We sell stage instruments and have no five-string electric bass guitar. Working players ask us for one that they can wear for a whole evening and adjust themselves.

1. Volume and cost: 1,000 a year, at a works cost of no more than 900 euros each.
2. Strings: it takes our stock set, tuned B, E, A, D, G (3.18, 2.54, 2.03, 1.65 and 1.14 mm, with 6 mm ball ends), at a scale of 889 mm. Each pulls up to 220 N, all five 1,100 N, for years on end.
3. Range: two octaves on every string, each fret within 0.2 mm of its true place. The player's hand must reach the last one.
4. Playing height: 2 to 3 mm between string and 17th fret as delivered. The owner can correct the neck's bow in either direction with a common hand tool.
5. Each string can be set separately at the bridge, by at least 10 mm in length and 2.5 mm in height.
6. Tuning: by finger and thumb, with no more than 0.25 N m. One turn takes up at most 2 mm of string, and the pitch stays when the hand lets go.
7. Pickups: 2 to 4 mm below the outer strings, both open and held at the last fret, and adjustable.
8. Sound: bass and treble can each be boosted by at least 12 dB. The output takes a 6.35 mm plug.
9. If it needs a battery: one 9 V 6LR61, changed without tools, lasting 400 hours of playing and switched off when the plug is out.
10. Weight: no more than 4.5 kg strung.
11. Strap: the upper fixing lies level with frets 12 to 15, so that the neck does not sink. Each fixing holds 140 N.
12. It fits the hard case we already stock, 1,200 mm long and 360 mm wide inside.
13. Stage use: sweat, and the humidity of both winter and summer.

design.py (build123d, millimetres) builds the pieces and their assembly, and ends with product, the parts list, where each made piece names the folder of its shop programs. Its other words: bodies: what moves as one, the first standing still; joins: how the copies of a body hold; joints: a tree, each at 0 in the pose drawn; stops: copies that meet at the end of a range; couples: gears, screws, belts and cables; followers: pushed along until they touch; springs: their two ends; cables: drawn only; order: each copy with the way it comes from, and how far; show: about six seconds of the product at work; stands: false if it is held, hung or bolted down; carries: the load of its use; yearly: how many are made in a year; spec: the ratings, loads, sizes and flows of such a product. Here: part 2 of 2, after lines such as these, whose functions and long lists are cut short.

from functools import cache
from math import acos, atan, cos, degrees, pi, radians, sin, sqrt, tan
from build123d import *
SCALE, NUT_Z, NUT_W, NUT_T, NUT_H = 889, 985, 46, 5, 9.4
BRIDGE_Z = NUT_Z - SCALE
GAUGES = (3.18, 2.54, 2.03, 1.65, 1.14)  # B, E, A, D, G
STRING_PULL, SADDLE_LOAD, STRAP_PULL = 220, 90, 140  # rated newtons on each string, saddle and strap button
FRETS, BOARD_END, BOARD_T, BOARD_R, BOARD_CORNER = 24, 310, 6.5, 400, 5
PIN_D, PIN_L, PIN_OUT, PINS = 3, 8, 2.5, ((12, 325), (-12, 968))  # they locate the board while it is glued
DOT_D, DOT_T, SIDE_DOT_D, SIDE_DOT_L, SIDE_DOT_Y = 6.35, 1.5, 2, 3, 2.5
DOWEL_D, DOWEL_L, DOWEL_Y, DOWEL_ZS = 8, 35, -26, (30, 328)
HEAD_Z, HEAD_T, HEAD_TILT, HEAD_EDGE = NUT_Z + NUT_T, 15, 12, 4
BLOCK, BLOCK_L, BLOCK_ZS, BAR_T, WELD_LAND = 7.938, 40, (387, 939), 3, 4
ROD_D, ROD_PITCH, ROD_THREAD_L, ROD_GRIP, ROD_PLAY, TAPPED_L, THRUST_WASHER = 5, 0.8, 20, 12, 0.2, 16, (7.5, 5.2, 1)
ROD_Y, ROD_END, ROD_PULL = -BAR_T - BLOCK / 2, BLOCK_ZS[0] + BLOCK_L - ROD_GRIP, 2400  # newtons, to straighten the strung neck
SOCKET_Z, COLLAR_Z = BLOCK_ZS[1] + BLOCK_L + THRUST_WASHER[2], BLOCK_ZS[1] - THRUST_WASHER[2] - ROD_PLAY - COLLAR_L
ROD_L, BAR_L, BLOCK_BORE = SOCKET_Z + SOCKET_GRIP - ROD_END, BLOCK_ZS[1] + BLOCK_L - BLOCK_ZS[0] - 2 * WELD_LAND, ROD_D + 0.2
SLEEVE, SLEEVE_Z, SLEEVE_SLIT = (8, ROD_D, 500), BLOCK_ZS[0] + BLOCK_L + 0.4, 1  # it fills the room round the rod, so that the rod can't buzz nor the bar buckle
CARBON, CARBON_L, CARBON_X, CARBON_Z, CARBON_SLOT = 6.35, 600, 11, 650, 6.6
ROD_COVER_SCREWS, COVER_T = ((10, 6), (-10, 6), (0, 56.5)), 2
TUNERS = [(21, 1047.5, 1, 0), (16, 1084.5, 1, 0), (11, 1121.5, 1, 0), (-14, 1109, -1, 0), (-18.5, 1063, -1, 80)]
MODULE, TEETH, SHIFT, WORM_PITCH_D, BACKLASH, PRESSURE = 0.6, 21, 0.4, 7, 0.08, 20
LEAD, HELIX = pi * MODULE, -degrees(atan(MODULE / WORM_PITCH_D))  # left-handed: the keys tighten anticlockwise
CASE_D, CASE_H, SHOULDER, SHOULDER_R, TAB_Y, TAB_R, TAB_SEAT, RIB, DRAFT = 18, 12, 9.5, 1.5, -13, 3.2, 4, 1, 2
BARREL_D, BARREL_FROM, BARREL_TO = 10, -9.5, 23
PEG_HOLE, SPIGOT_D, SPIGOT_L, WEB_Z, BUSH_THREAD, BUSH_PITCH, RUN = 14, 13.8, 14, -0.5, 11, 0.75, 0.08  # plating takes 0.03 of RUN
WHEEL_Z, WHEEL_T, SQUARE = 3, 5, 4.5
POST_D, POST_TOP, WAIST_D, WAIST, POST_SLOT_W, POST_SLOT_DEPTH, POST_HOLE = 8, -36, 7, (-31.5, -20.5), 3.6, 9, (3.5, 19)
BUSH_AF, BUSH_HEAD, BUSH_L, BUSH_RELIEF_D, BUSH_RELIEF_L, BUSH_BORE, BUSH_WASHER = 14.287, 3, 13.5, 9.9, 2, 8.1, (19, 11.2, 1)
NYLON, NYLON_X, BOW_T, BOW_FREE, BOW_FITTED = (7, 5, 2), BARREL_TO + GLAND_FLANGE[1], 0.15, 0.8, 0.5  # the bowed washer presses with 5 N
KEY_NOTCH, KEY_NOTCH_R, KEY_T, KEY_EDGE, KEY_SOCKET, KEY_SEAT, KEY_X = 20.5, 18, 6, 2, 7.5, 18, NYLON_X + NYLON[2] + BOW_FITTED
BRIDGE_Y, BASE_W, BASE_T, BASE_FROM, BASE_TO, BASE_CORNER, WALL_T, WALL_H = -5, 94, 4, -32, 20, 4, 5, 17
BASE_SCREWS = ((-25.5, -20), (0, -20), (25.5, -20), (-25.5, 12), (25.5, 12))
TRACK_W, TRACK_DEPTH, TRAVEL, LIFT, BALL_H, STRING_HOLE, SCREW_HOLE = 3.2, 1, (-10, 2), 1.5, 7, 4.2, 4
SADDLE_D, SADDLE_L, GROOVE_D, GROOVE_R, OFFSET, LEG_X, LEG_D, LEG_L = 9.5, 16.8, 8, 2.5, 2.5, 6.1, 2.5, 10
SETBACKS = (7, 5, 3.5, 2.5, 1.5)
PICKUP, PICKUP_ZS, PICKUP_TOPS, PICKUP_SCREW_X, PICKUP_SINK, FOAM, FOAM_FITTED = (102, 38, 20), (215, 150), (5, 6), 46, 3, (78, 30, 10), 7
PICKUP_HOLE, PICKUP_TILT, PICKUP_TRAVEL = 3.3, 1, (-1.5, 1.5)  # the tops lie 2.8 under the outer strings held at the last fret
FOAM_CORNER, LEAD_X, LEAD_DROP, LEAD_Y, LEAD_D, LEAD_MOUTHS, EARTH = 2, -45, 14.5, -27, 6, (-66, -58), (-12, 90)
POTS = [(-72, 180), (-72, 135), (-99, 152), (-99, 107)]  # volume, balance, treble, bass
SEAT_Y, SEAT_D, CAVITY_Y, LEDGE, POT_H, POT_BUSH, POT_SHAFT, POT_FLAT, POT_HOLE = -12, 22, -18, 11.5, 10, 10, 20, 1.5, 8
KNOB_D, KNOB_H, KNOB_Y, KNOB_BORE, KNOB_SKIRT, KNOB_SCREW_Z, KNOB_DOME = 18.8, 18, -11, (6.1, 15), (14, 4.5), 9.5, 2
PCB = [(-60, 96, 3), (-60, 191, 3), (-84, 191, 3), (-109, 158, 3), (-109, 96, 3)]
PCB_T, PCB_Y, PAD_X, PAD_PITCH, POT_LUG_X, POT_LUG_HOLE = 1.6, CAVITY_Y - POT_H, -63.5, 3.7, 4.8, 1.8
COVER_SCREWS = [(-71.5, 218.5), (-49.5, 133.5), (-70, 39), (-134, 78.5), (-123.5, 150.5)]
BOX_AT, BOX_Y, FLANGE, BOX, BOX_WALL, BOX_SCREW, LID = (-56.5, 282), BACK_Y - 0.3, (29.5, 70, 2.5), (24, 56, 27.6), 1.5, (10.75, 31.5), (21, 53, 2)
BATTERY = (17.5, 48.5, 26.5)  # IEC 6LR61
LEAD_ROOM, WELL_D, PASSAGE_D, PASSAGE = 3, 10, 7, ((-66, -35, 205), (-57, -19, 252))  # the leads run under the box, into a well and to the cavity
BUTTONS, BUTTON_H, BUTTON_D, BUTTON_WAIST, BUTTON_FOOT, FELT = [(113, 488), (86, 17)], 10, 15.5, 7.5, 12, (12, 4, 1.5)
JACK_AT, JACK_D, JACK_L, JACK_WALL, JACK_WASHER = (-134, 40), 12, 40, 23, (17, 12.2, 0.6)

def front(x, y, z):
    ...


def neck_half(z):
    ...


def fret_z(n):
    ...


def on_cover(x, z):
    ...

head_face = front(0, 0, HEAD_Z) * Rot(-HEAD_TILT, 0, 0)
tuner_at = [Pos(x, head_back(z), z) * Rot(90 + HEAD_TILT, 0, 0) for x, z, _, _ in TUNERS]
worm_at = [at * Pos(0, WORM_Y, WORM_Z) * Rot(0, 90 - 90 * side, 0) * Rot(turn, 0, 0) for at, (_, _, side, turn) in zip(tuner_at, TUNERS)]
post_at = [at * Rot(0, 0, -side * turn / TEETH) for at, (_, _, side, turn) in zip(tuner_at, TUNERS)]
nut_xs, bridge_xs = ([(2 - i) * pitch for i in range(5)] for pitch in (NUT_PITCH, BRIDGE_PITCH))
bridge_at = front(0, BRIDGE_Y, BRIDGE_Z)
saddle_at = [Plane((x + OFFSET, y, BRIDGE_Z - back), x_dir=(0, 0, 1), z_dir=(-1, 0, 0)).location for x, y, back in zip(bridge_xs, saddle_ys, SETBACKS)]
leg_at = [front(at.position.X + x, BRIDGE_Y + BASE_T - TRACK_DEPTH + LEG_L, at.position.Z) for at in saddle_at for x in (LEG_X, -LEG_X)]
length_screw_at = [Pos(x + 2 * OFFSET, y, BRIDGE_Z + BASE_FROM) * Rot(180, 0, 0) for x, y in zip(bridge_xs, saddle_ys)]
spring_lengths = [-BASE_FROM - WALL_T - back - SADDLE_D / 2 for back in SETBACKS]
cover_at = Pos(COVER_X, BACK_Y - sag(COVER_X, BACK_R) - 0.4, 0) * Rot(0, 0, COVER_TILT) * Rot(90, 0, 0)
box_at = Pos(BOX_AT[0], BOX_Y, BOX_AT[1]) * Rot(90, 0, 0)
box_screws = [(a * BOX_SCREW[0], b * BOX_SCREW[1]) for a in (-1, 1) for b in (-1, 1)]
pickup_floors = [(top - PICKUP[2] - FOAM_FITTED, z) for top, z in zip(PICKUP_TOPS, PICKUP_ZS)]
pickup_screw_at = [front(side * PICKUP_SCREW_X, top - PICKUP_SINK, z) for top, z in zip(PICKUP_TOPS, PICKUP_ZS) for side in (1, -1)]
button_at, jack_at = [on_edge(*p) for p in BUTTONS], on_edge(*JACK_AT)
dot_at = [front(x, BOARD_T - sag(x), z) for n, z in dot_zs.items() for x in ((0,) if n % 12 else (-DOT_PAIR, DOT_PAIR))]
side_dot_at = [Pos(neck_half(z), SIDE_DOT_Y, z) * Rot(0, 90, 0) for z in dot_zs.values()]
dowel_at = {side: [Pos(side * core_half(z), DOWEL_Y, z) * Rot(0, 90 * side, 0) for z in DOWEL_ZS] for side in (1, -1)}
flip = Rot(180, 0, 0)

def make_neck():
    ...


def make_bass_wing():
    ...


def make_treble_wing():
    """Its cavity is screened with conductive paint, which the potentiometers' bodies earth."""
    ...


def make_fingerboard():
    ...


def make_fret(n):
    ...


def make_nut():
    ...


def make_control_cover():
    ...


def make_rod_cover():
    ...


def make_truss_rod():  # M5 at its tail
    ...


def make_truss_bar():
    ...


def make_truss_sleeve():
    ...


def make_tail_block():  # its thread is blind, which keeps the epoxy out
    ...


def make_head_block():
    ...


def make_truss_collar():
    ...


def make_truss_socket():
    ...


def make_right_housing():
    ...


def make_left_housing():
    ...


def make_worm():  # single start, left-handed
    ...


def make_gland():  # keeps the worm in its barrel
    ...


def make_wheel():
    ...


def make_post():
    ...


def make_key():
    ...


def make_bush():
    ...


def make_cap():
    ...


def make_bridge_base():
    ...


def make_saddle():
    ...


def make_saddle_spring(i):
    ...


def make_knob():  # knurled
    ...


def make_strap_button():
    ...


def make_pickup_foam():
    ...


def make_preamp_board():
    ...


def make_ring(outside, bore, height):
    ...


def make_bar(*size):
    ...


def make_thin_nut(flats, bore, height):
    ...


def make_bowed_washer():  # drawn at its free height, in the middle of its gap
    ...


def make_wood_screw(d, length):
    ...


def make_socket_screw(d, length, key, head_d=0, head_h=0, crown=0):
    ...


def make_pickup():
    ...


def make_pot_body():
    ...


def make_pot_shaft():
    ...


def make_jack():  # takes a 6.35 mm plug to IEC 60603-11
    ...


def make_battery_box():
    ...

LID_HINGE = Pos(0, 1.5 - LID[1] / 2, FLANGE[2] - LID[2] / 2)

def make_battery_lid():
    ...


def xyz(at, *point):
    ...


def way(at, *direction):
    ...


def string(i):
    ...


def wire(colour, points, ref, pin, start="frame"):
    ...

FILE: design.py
def wires():
    out = []
    for n, ((y, z), mouth) in enumerate(zip(pickup_floors, LEAD_MOUTHS), 1):
        for pin, colour in enumerate(("white", "black")):
            at = z - LEAD_DROP + 0.7 - 1.4 * pin
            out.append(wire(colour, [(LEAD_X, y + FOAM_FITTED, at), (LEAD_X, LEAD_Y, at), (mouth, LEAD_Y + 1.5, at)], f"L{n}", pin, f"pickup {n}"))
    for pin, colour in enumerate(("red", "black")):
        under = [xyz(box_at, 0, 5 - BOX[1] / 2, -BOX[2] - drop) for drop in (0, LEAD_ROOM / 2)]
        out.append(wire(colour, [(x + 1.4 * pin - 0.7, y, z) for x, y, z in (*under, *PASSAGE[::-1], (PAD_X, PCB_Y + 4, PCB[1][1] + 4))], "J3", pin))
    for pin, colour in enumerate(("white", "blue", "black")):
        out.append(wire(colour, [xyz(jack_at, 0, 3.5 * (pin - 1), -JACK_L - 5), xyz(jack_at, 6, 3.5 * (pin - 1), -JACK_L - 14)], "J4", pin))
    # The earth wire's bared end is pinched under the bridge; it is drawn up to the bridge's underside
    out.append(wire("green", [(EARTH[0], BRIDGE_Y, EARTH[1]), (EARTH[0], LEAD_Y, EARTH[1]), (PAD_X, LEAD_Y + 1.5, EARTH[1])], "J5", 0))
    return out


if __name__ == "__main__":
    right_housing, left_housing, worm, wheel, post = make_right_housing(), make_left_housing(), make_worm(), make_wheel(), make_post()
    key, bush, cap, saddle, knob, button = make_key(), make_bush(), make_cap(), make_saddle(), make_knob(), make_strap_button()
    pickup, foam, pot_body, pot_shaft = make_pickup(), make_pickup_foam(), make_pot_body(), make_pot_shaft()
    small_screw, tuner_screw, pickup_screw = make_wood_screw(2, 12), make_wood_screw(2, 16), make_wood_screw(2.5, 35)
    rod_cover_screw, bridge_screw, button_screw = make_wood_screw(2, 10), make_wood_screw(4, 30), make_wood_screw(3.5, 35)
    key_screw, wheel_screw = make_socket_screw(2, 16, 1.5, 3.8, 2, 0.15), make_socket_screw(3, 6, 2, 5.7, 1.65, 1.6)
    length_screw, height_screw, knob_screw = make_socket_screw(3, 35, 2.5, 5.5, 3, 0.25), make_socket_screw(LEG_D, LEG_L, 1.3), make_socket_screw(4, 6, 2)
    dowel, dot, side_dot, ball = make_ring(DOWEL_D - 0.1, 0, DOWEL_L), make_ring(DOT_D, 0, DOT_T), make_ring(SIDE_DOT_D, 0, SIDE_DOT_L), make_ring(6, 3, 4)
    nylon, bush_washer, felt, carbon = make_ring(*NYLON), make_ring(*BUSH_WASHER), make_ring(*FELT), make_bar(CARBON, CARBON, CARBON_L)
    pot_washer, pot_nut = make_ring(12, 7.1, 0.5), make_thin_nut(10, 7, 2)
    gland, bowed_washer, thrust_washer, pin = make_gland(), make_bowed_washer(), make_ring(*THRUST_WASHER), make_ring(PIN_D, 0, PIN_L)
    along_x = Rot(0, 90, 0)
    assembly = Compound(children=[
        Location() * make_neck(),  # Neck-1
        Location() * make_bass_wing(),  # Bass wing-1
        Location() * make_treble_wing(),  # Treble wing-1
        *[at * Pos(0, 0, -DOWEL_L / 2) * dowel for side in (1, -1) for at in dowel_at[side]],  # Dowel
        *[Pos(x, CARBON / 2 - CARBON_SLOT, CARBON_Z - CARBON_L / 2) * carbon for x in (-CARBON_X, CARBON_X)],  # Stiffener
        Pos(0, ROD_Y, ROD_END) * make_truss_rod(),  # Truss rod-1
        Pos(0, ROD_Y + (BLOCK + BAR_T) / 2, BLOCK_ZS[0] + WELD_LAND) * make_truss_bar(),  # Truss bar-1
        Pos(0, ROD_Y, SLEEVE_Z) * make_truss_sleeve(),  # Truss sleeve-1
        Pos(0, ROD_Y, BLOCK_ZS[0]) * make_tail_block(),  # Tail block-1
        Pos(0, ROD_Y, BLOCK_ZS[1]) * make_head_block(),  # Head block-1
        *[Pos(0, ROD_Y, z) * thrust_washer for z in (BLOCK_ZS[1] + BLOCK_L, BLOCK_ZS[1] - THRUST_WASHER[2])],  # Thrust washer
        Pos(0, ROD_Y, COLLAR_Z) * make_truss_collar(),  # Truss collar-1
        Pos(0, ROD_Y, SOCKET_Z) * make_truss_socket(),  # Truss socket-1
        *[front(x, PIN_OUT - PIN_L, z) * pin for x, z in PINS],  # Locating pin
        Location() * make_fingerboard(),  # Fingerboard-1
        *[at * flip * dot for at in dot_at],  # Dot
        *[at * flip * side_dot for at in side_dot_at],  # Side dot
        make_fret(1),  # Fret 1-1
        make_fret(2),  # Fret 2-1
        make_fret(3),  # Fret 3-1

        make_fret(4),  # Fret 4-1
        make_fret(5),  # Fret 5-1
        make_fret(6),  # Fret 6-1
        make_fret(7),  # Fret 7-1
        make_fret(8),  # Fret 8-1
        make_fret(9),  # Fret 9-1
        make_fret(10),  # Fret 10-1
        make_fret(11),  # Fret 11-1
        make_fret(12),  # Fret 12-1
        make_fret(13),  # Fret 13-1
        make_fret(14),  # Fret 14-1
        make_fret(15),  # Fret 15-1
        make_fret(16),  # Fret 16-1
        make_fret(17),  # Fret 17-1
        make_fret(18),  # Fret 18-1
        make_fret(19),  # Fret 19-1
        make_fret(20),  # Fret 20-1
        make_fret(21),  # Fret 21-1
        make_fret(22),  # Fret 22-1
        make_fret(23),  # Fret 23-1
        make_fret(24),  # Fret 24-1
        front(0, 0, NUT_Z + NUT_T / 2) * make_nut(),  # Nut-1
        head_face * Pos(0, 0, COVER_T) * make_rod_cover(),  # Rod cover-1
        *[head_face * Pos(*p, COVER_T) * rod_cover_screw for p in ROD_COVER_SCREWS],  # Rod cover screw
        *[at * right_housing for at in tuner_at[:3]],  # Right housing
        *[at * left_housing for at in tuner_at[3:]],  # Left housing
        *[at * post for at in post_at],  # Post
        *[at * Pos(0, 0, WHEEL_Z) * wheel for at in post_at],  # Wheel
        *[at * Pos(0, 0, WHEEL_Z + WHEEL_T) * wheel_screw for at in post_at],  # Wheel screw
        *[at * along_x * worm for at in worm_at],  # Worm
        *[at * Pos(BARREL_TO, 0, 0) * along_x * gland for at in worm_at],  # Gland
        *[at * Pos(NYLON_X, 0, 0) * along_x * nylon for at in worm_at],  # Friction washer
        *[at * Pos(KEY_X - (BOW_FITTED + BOW_FREE) / 2, 0, 0) * along_x * bowed_washer for at in worm_at],  # Spring washer
        *[at * Pos(KEY_X, 0, 0) * key for at in worm_at],  # Key
        *[at * Pos(KEY_X + KEY_SEAT, 0, 0) * along_x * key_screw for at in worm_at],  # Key screw
        *[at * Pos(0, 0, CASE_H) * cap for at in tuner_at],  # Cap
        *[at * Pos(0, 0, -HEAD_T) * flip * bush_washer for at in tuner_at],  # Bush washer
        *[at * Pos(0, 0, -HEAD_T - BUSH_WASHER[2]) * bush for at in tuner_at],  # Bush
        *[at * Pos(0, TAB_Y, TAB_SEAT) * tuner_screw for at in tuner_at],  # Tuner screw
        bridge_at * make_bridge_base(),  # Bridge base-1
        *[bridge_at * Pos(*p, BASE_T) * bridge_screw for p in BASE_SCREWS],  # Bridge screw
        *[at * saddle for at in saddle_at],  # Saddle
        *[at * height_screw for at in leg_at],  # Height screw
        *[at * length_screw for at in length_screw_at],  # Length screw
        length_screw_at[0] * flip * Pos(0, 0, WALL_T) * make_saddle_spring(0),  # Spring B-1
        length_screw_at[1] * flip * Pos(0, 0, WALL_T) * make_saddle_spring(1),  # Spring E-1
        length_screw_at[2] * flip * Pos(0, 0, WALL_T) * make_saddle_spring(2),  # Spring A-1
        length_screw_at[3] * flip * Pos(0, 0, WALL_T) * make_saddle_spring(3),  # Spring D-1
        length_screw_at[4] * flip * Pos(0, 0, WALL_T) * make_saddle_spring(4),  # Spring G-1
        *[Pos(x - 2, BRIDGE_Y + BALL_H, BRIDGE_Z + BASE_FROM - 3) * along_x * ball for x in bridge_xs],  # String ball
        *[front(0, y, z) * foam for y, z in pickup_floors],  # Pickup foam
        *[front(0, top, z) * pickup for top, z in zip(PICKUP_TOPS, PICKUP_ZS)],  # Pickup
        *[at * pickup_screw for at in pickup_screw_at],  # Pickup screw
        front(0, PCB_Y - PCB_T, 0) * make_preamp_board(),  # Preamp board-1
        *[front(x, CAVITY_Y, z) * pot_body for x, z in POTS[:1]],  # Volume potentiometer
        *[front(x, CAVITY_Y, z) * pot_shaft for x, z in POTS[:1]],  # Volume shaft
        *[front(x, CAVITY_Y, z) * pot_body for x, z in POTS[1:]],  # Potentiometer
        *[front(x, CAVITY_Y, z) * pot_shaft for x, z in POTS[1:]],  # Potentiometer shaft
        *[front(x, SEAT_Y, z) * pot_washer for x, z in POTS],  # Potentiometer washer
        *[front(x, SEAT_Y + 0.5, z) * pot_nut for x, z in POTS],  # Potentiometer nut
        *[front(x, KNOB_Y, z) * knob for x, z in POTS],  # Knob
        *[front(x, KNOB_Y, z) * Pos(POT_FLAT + 6, 0, KNOB_SCREW_Z) * along_x * knob_screw for x, z in POTS],  # Knob screw
        jack_at * make_jack(),  # Jack-1
        jack_at * Pos(0, 0, -JACK_WALL) * flip * make_ring(*JACK_WASHER),  # Jack washer-1
        jack_at * Pos(0, 0, -JACK_WALL - JACK_WASHER[2]) * flip * make_thin_nut(15, JACK_D, 3),  # Jack nut-1
        on_cover(0, 0) * make_control_cover(),  # Control cover-1
        *[on_cover(*p) * small_screw for p in COVER_SCREWS],  # Cover screw
        box_at * make_battery_box(),  # Battery box-1
        box_at * LID_HINGE * make_battery_lid(),  # Battery lid-1
        box_at * Pos(0, 1.5, BOX_WALL - BOX[2]) * make_bar(*BATTERY),  # Battery-1
        *[box_at * Pos(*p, FLANGE[2]) * small_screw for p in box_screws],  # Box screw
        *[at * felt for at in button_at],  # Felt washer
        *[at * Pos(0, 0, FELT[2]) * button for at in button_at],  # Strap button
        *[at * Pos(0, 0, FELT[2] + BUTTON_H) * button_screw for at in button_at],  # Button screw
    ])


# ---------------------------------------------------------------- the product
def made(material, finish, folder, **more):
    return {"folder": folder, "material": material, "finish": finish, **more}


def bought(name, finish=None, **more):
    return {"bought": name, **({"finish": finish} if finish else {}), **more}


def thread(male, d, pitch, start, end):
    return [{"male": male, "d": d, "pitch": pitch, "from": [0, 0, start], "to": [0, 0, end]}]


def copies(name, count, first=1):
    return [f"{name}-{k}" for k in range(first, first + count)]


def put(names, source=None, travel=None, **more):
    return {"put": [names] if isinstance(names, str) else names, **({"from": list(source), "travel": travel} if source else {}), **more}


FRONT, BACK, UP, DOWN = (0, 1, 0), (0, -1, 0), (0, 0, 1), (0, 0, -1)
BRASS, BRONZE, STEEL, S355, BLACK = "brass C360", "phosphor bronze", "free-cutting steel 11SMnPb30", "structural steel S355", "black plastic"
head_out, head_in, jack_out, cover_out = way(head_face, 0, 0, 1), way(head_face, 0, 0, -1), way(jack_at, 0, 0, 1), way(cover_at, 0, 0, 1)
housings, springs = copies("Right housing", 3) + copies("Left housing", 2), [f"Spring {note}" for note in "BEADG"]
frets = [f"Fret {n}-1" for n in range(1, FRETS + 1)]
POT, VOLUME_POT = (f"9 mm potentiometer {track}, M7 bush 10 long, 6 mm flatted shaft 20 long" for track in ("100k linear with centre detent", "500k audio taper"))
pots = [("Volume potentiometer-1", "Volume shaft-1"), *zip(copies("Potentiometer", 3), copies("Potentiometer shaft", 3))]
BATTERY_BOX = "9 V battery box with hinged snap lid, contacts and two leads"
bodies = {"frame": ["Neck-1"], "truss rod": ["Truss rod-1", "Truss collar-1", "Truss socket-1"], "battery lid": ["Battery lid-1"]}
joints = [
    # The rod turns further past either stop, as it stretches or shortens and bows the neck: 0.8 of a turn gives ROD_PULL
    {"name": "truss rod", "type": "screw", "on": "frame", "moves": "truss rod", "at": [0, ROD_Y, ROD_END], "axis": UP, "pitch": ROD_PITCH, "range": [0, 360 * ROD_PLAY / ROD_PITCH]},
    {"name": "battery lid", "type": "hinge", "on": "frame", "moves": "battery lid", "at": xyz(box_at * LID_HINGE), "axis": [1, 0, 0], "range": [0, 100], "holds_by": ["Battery lid-1", "Battery box-1"]}]
stops = [{"joint": "truss rod", "at": at, "between": pair} for at, pair in zip(joints[0]["range"], (["Truss socket-1", "Thrust washer-1"], ["Truss collar-1", "Thrust washer-2"]))]
couples, followers, coils, tuner_steps, saddle_steps = [], [], [], [], []


def set_screw(name, n, on, at, pitch, ends, **more):
    """A screw that sets a height, over its working range; beyond that it can be unscrewed right out"""
    body = f"{name.lower()} {n}"
    bodies[body] = [f"{name}-{n}"]
    joints.append({"name": body, "type": "screw", "on": on, "moves": body, "at": xyz(at), "axis": BACK, "pitch": pitch, "range": [360 * end / pitch for end in ends], **more})


for i, (_, _, side, _) in enumerate(TUNERS):
    n, key_out, at = i + 1, way(worm_at[i], 1, 0, 0), length_screw_at[i].position
    ends = [limit + SETBACKS[i] for limit in TRAVEL]
    pivot = WALL_T / 2 - ends[0] / 2  # the length screw floats in its hole; here it tilts about one point
    tilt = degrees(atan(1.1 * LIFT / (-BASE_FROM - SETBACKS[i] - pivot)))
    bodies |= {f"key {n}": [f"Worm-{n}", f"Key-{n}", f"Key screw-{n}"], f"post {n}": [f"Post-{n}", f"Wheel-{n}", f"Wheel screw-{n}"],
               f"saddle {n}": [f"Saddle-{n}"], f"length screw {n}": [f"Length screw-{n}"]}
    joints += [
        {"name": f"key {n}", "type": "hinge", "on": "frame", "moves": f"key {n}", "at": xyz(worm_at[i]), "axis": key_out, "holds_by": [f"Spring washer-{n}", f"Key-{n}"]},
        {"name": f"post {n}", "type": "hinge", "on": "frame", "moves": f"post {n}", "at": xyz(post_at[i]), "axis": head_in},
        {"name": f"saddle {n}", "type": "turn-slide", "on": "frame", "moves": f"saddle {n}", "at": [at.X, at.Y, at.Z + pivot], "axis": UP, "about": [1, 0, 0],
         "range": {"slide": ends, "turn": [-tilt, tilt]}},
        {"name": f"length screw {n}", "type": "screw", "on": f"saddle {n}", "moves": f"length screw {n}", "at": list(at), "axis": DOWN, "pitch": 0.5,
         "range": [ends[0] * 720, (ends[1] + SADDLE_D - 3) * 720], "comes_out": True}]
    couples += [{"follows": f"post {n}", "drive": f"key {n}", "ratio": -side / TEETH, "between": [f"Wheel-{n}", f"Worm-{n}"]}]
    for leg, other, lift in ((2 * n - 1, 2 * n, -LIFT), (2 * n, 2 * n - 1, LIFT)):  # both bear and are turned in step; here the saddle follows the first
        set_screw("Height screw", leg, f"saddle {n}", leg_at[leg - 1], 0.45, (-LIFT, LIFT), after={f"height screw {other}": 360 * lift / 0.45})
    followers += [{"joint": f"saddle {n}.turn", "between": [f"Height screw-{2 * n - 1}", "Bridge base-1"], "toward": 1},  # the string presses it down with SADDLE_LOAD
                  {"joint": f"saddle {n}.slide", "between": [f"Length screw-{n}", "Bridge base-1"], "toward": 1}]
    coils += [{"copy": f"{springs[i]}-1", "from": ["frame", [at.X, at.Y, at.Z + WALL_T]], "to": [f"saddle {n}", [at.X, at.Y, at.Z + WALL_T + spring_lengths[i]]]}]
    tuner_steps += [
        {"group": f"tuner {n}", "steps": [  # worm, wheel and journals are packed with lithium grease before gland and cap go in
            put(housings[i]), put(f"Post-{n}", head_out, 25), put(f"Wheel-{n}", head_in, 15), put(f"Wheel screw-{n}", head_in, 15),
            put(f"Worm-{n}", key_out, 35, lead=-LEAD, at=xyz(worm_at[i])),
            *[put(f"{name}-{n}", key_out, 20) for name in ("Gland", "Friction washer", "Spring washer", "Key")], put(f"Key screw-{n}", key_out, 25), put(f"Cap-{n}", head_in, 8)]},
        put(f"@tuner {n}", head_in, 45)]
    saddle_steps += [
        {"group": f"saddle {n}", "steps": [put(f"Saddle-{n}"), put(copies("Height screw", 2, 2 * n - 1), FRONT, 15)]},
        put(f"@saddle {n}", FRONT, 25), put(f"{springs[i]}-1", FRONT, 20), put(f"Length screw-{n}", DOWN, 40)]
for n, (y, z) in enumerate(pickup_floors, 1):
    bodies[f"pickup {n}"] = [f"Pickup-{n}"]
    joints += [{"name": f"pickup {n}", "type": "turn-slide", "on": "frame", "moves": f"pickup {n}", "at": xyz(pickup_screw_at[2 * n - 2]), "axis": BACK, "about": UP,
                "range": {"slide": PICKUP_TRAVEL, "turn": [-PICKUP_TILT, PICKUP_TILT]}}]
    for screw, motion in ((2 * n - 1, "slide"), (2 * n, "turn")):  # the foam lifts each end against its screw's head
        set_screw("Pickup screw", screw, "frame", pickup_screw_at[screw - 1], 1.125, PICKUP_TRAVEL)
        followers += [{"joint": f"pickup {n}.{motion}", "between": [f"Pickup-{n}", f"Pickup screw-{screw}"], "toward": -1}]
    coils += [{"copy": f"Pickup foam-{n}", "from": ["frame", [0, y, z]], "to": [f"pickup {n}", [0, y + FOAM_FITTED, z]]}]
for n, (name, (x, z), (pot, shaft)) in enumerate(zip(("volume", "balance", "treble", "bass"), POTS, pots), 1):
    bodies[name] = [shaft, f"Knob-{n}", f"Knob screw-{n}"]
    joints += [{"name": name, "type": "hinge", "on": "frame", "moves": name, "at": [x, SEAT_Y, z], "axis": FRONT, "range": [-150, 150], "holds_by": [shaft, pot]}]

product = {
    "name": "Five-string neck-through electric bass",
    "yearly": 1000,
    "pieces": {
        "Neck": made("maple", "maple", "neck"),
        "Bass wing": made("ash", "ash", "bass_wing"),
        "Treble wing": made("ash", "ash", "treble_wing"),
        "Fingerboard": made("rosewood", "rosewood", "fingerboard"),
        "Nut": made(BRASS, "brass", "nut"),
        "Rod cover": made("ABS", BLACK, "rod_cover"),
        "Control cover": made("ABS", BLACK, "control_cover"),
        "Truss rod": made(S355, "steel", "truss_rod", threads=thread(True, ROD_D, ROD_PITCH, 0, ROD_THREAD_L)),
        "Truss bar": made(S355, "steel", "truss_bar"),
        "Tail block": made(S355, "steel", "tail_block", threads=thread(False, ROD_D, ROD_PITCH, BLOCK_L - TAPPED_L, BLOCK_L)),
        "Head block": made(S355, "steel", "head_block"),
        "Truss collar": made(S355, "steel", "truss_collar"),
        "Truss socket": made(S355, "steel", "truss_socket"),
        "Right housing": made("zinc", "gold", "right_housing", threads=thread(False, BUSH_THREAD, BUSH_PITCH, -SPIGOT_L, WEB_Z)),
        "Left housing": made("zinc", "gold", "left_housing", threads=thread(False, BUSH_THREAD, BUSH_PITCH, -SPIGOT_L, WEB_Z)),
        "Worm": made(STEEL, "gold", "worm"),
        "Wheel": made(BRONZE, "bronze", "wheel"),
        "Gland": made(BRASS, "gold", "gland"),
        "Post": made(STEEL, "gold", "post"),
        "Key": made("zinc", "gold", "key"),
        "Cap": made(BRASS, "gold", "cap"),
        "Bush": made(BRASS, "gold", "bush", threads=thread(True, BUSH_THREAD, BUSH_PITCH, BUSH_RELIEF_L, BUSH_L)),
        "Bridge base": made(BRASS, "gold", "bridge_base"),
        "Saddle": made(BRASS, "gold", "saddle"),
        **{name: made("stainless steel 304", "stainless steel", name.lower().replace(" ", "_")) for name in springs},
        "Knob": made(BRASS, "gold", "knob"),
        "Strap button": made(BRASS, "gold", "strap_button"),
        "Pickup foam": made("foam", "black foam", "pickup_foam"),
        "Preamp board": made("FR4", "green plastic", "preamp_board"),
        **{f"Fret {n}": bought(f"jumbo fret wire 2.8 x 1.2, 0.6 barbed tang crimped to 1.3, radiused, {2 * neck_half(fret_z(n)):.1f} long", "nickel", material="nickel silver") for n in range(1, FRETS + 1)},
        "Dowel": bought("fluted beech dowel 8 x 35", "beech", material="beech"),  # drawn plain, 0.1 under, for the glue in its flutes
        "Stiffener": bought("pultruded carbon bar 6.35 x 6.35 x 600", BLACK, material="carbon fibre", grams=37),
        "Truss sleeve": bought(f"soft PVC sleeving 5 x 8, slit, {SLEEVE[2]} long", "blue plastic", material="PVC", flexible=True),
        "Thrust washer": bought("bronze thrust washer 5.2 x 7.5 x 1", "bronze", material=BRONZE),
        "Locating pin": bought("ISO2338 3x8"),
        "Dot": bought("shell inlay dot 6.35 x 1.5", "white plastic", material="shell", grams=0.1),
        "Side dot": bought("side marker 2 x 3", "white plastic", material="ABS"),
        "String ball": bought("ball end of a wound bass string", "brass", material=BRASS),
        "Friction washer": bought("nylon washer 5 x 7 x 2", "white plastic", material="PA6"),
        "Spring washer": bought("bowed spring washer 5 x 7 x 0.15", "blackened steel", material="spring steel", flexible=True),
        "Bush washer": bought("plain washer 11.2 x 19 x 1", "gold", material="brass C260"),
        "Felt washer": bought("felt washer 4 x 12 x 1.5", "black felt", material="felt"),
        "Pickup": bought("twin-coil five-string bass pickup 102 x 38, 10 kohm, with two leads", BLACK, material="ABS", grams=140),
        "Potentiometer": bought(POT, "zinc steel", material="zinc", grams=6, threads=thread(True, 7, 0.75, 0, POT_BUSH)),
        "Potentiometer shaft": bought(POT, "aluminium", material="aluminium 6061-T6"),
        "Volume potentiometer": bought(VOLUME_POT, "zinc steel", material="zinc", grams=6, threads=thread(True, 7, 0.75, 0, POT_BUSH)),
        "Volume shaft": bought(VOLUME_POT, "aluminium", material="aluminium 6061-T6"),
        "Potentiometer washer": bought("toothed lock washer 7.1 x 12 x 0.5", "zinc steel", material="steel DC01"),
        "Potentiometer nut": bought("panel nut M7x0.75", "zinc steel", material=STEEL, threads=thread(False, 7, 0.75, 0, 2)),
        "Jack": bought("6.35 mm three-pole barrel jack socket, M12x1", "gold", material=BRASS, grams=22, threads=thread(True, JACK_D, 1, 0, -JACK_L)),
        "Jack washer": bought("toothed lock washer 12.2 x 17 x 0.6", "zinc steel", material="steel DC01"),
        "Jack nut": bought("panel nut M12x1", "nickel", material=BRASS, threads=thread(False, JACK_D, 1, 0, 3)),
        "Battery box": bought(BATTERY_BOX, BLACK, material="ABS"),  # its catch and contacts are not drawn
        "Battery lid": bought(BATTERY_BOX, BLACK, material="ABS"),
        "Battery": bought("9 V alkaline battery 6LR61, 550 mAh", "dark grey paint", material="steel DC01", grams=46),
        "Rod cover screw": bought("WOOD 2x10", "gold"),
        "Cover screw": bought("WOOD 2x12", "blackened steel"),
        "Box screw": bought("WOOD 2x12", "blackened steel"),
        "Tuner screw": bought("WOOD 2x16", "gold"),
        "Pickup screw": bought("WOOD 2.5x35", "blackened steel"),
        "Button screw": bought("WOOD 3.5x35", "gold"),
        "Bridge screw": bought("WOOD 4x30", "gold"),
        "Key screw": bought("ISO4762 M2x16", "gold"),
        "Wheel screw": bought("ISO7380 M3x6"),  # with a locking patch
        "Length screw": bought("ISO4762 M3x35", "gold"),
        "Height screw": bought("ISO4026 M2.5x10", "stainless steel"),
        "Knob screw": bought("ISO4026 M4x6"),
    },
    "bodies": bodies,

    "joins": [
        *[["Neck-1", name, "glue"] for name in ["Bass wing-1", "Treble wing-1", "Fingerboard-1", "Nut-1", *copies("Stiffener", 2), *copies("Dowel", 4)]],
        *[[name, wing, "glue"] for wing, first in (("Bass wing-1", 1), ("Treble wing-1", 3)) for name in copies("Dowel", 2, first)],
        *[["Fingerboard-1", name, "glue"] for name in copies("Dot", len(dot_at)) + copies("Side dot", len(side_dot_at))],
        *[["Fingerboard-1", name, "glue"] for name in frets],  # pressed in on their crimps, into epoxy that fills the slots, then levelled and crowned
        *[[wood, name, "glue"] for wood in ("Neck-1", "Fingerboard-1") for name in copies("Locating pin", 2)],
        *[["Truss bar-1", name, "weld"] for name in ("Tail block-1", "Head block-1")],  # TIG, with the rod in place: a fillet at the bar's end, and side seams dressed flush
        ["Truss rod-1", "Truss socket-1", "solder"],  # silver brazed by torch and cleaned, before anything else is on the rod
        ["Truss rod-1", "Truss collar-1", "weld"],  # TIG, on the face away from the block
        ["Neck-1", "Tail block-1", "glue"],  # an epoxy bed; the rest of the rod is taped against the fingerboard's glue
        *[[housing, f"{name}-{n}", "press"] for n, housing in enumerate(housings, 1) for name in ("Cap", "Gland")],
        *[["Neck-1", name, "glue"] for name in copies("Pickup foam", 2)],  # self-adhesive
        *[["Preamp board-1", pot, "solder"] for pot, _ in pots]],
    "joints": joints,
    "stops": stops,
    "couples": couples,
    "followers": followers,
    "springs": coils,
    "cables": [*map(string, range(5)), *wires()],
    "order": [
        put("Neck-1"), put(copies("Stiffener", 2), FRONT, 15),
        {"group": "truss rod", "steps": [
            put("Truss rod-1"), put("Truss socket-1", UP, 20),
            *[put(name, DOWN, ROD_L) for name in ("Thrust washer-1", "Head block-1", "Thrust washer-2", "Truss collar-1")],
            put("Tail block-1", DOWN, 20), put("Truss bar-1", FRONT, 10), put("Truss sleeve-1", (-1, 0, 0), 10)]},
        put("@truss rod", FRONT, 20), put(copies("Locating pin", 2), FRONT, 10), put("Fingerboard-1", FRONT, 15),
        put(copies("Dowel", 2), (1, 0, 0), 25), put(copies("Dowel", 2, 3), (-1, 0, 0), 25),
        put(copies("Side dot", len(side_dot_at)), (1, 0, 0), 5), put("Bass wing-1", (1, 0, 0), 40), put("Treble wing-1", (-1, 0, 0), 40),
        put(copies("Dot", len(dot_at)), FRONT, 5), put(frets, FRONT, 5), put("Nut-1", FRONT, 15),
        *tuner_steps, put(copies("Bush washer", 5), head_out, 30), put(copies("Bush", 5), head_out, 35), put(copies("Tuner screw", 5), head_in, 25),
        put("Bridge base-1", FRONT, 20), put(copies("Bridge screw", 5), FRONT, 40), *saddle_steps,
        put(copies("Pickup foam", 2), FRONT, 25), put(copies("Pickup", 2), FRONT, 25), put(copies("Pickup screw", 4), FRONT, 45),
        put("Jack-1", jack_out, 55), *[put(name, path=[[-26 * v for v in jack_out], [0, -40, 0]]) for name in ("Jack washer-1", "Jack nut-1")],
        {"group": "preamp", "steps": [put("Preamp board-1"), *[put(list(pair), FRONT, 10) for pair in pots]]},
        put("@preamp", BACK, 65), put(copies("Potentiometer washer", 4), FRONT, 25), put(copies("Potentiometer nut", 4), FRONT, 25),
        put(copies("Knob", 4), FRONT, 25), put(copies("Knob screw", 4), (-1, 0, 0), 9),
        put(["Battery box-1", "Battery lid-1"], BACK, 40), put(copies("Box screw", 4), BACK, 20),
        put("Battery-1", path=[[0, -35, 0], [-40, 0, 0]], aside={"Battery lid-1": [0, -50, 0]}),
        put("Control cover-1", cover_out, 15), put(copies("Cover screw", 5), cover_out, 20),
        *[put(f"{name}-{n}", way(at, 0, 0, 1), 45) for n, at in enumerate(button_at, 1) for name in ("Felt washer", "Strap button", "Button screw")],
        put("Rod cover-1", head_out, 10), put(copies("Rod cover screw", 3), head_out, 15), put(copies("String ball", 5), DOWN, 10)],
    "show": [
        {"move": {f"key {n}": 720 for n in range(1, 6)}, "seconds": 3},
        {"move": {"volume": 150, "bass": 90, "treble": -90}, "seconds": 1},
        {"move": {"battery lid": 100}, "seconds": 1}, {"move": {"battery lid": 0}, "seconds": 1}],
    "carries": [{"on": [name], "newtons": SADDLE_LOAD, "way": BACK} for name in copies("Saddle", 5)],
    "stands": False,
    "spec": {
        "size": [327, None, 1163], "grams": 4400, "volts": 9,
        "work": [{"drive": "key 1", "by": "finger", "out": "post 1", "travel": 360 / TEETH, "newtons": STRING_PULL * (WAIST_D + GAUGES[0]) / 2}],
        "loads": [*[{"on": name, "newtons": STRAP_PULL, "way": [1, 0, 0]} for name in copies("Strap button", 2)],
                  {"joint": "truss rod", "newton_metres": 0.2 * ROD_PULL * ROD_D / 1000},
                  {"on": "Bridge base-1", "newtons": 5 * STRING_PULL, "way": UP, "at": xyz(bridge_at, 0, BASE_FROM, BALL_H)},
                  *[{"on": f"Post-{n}", "newtons": STRING_PULL, "way": way(head_face, 0, -1, 0), "at": xyz(at, 0, 0, WAIST[1] - 4)} for n, at in enumerate(post_at, 1)]]},
}
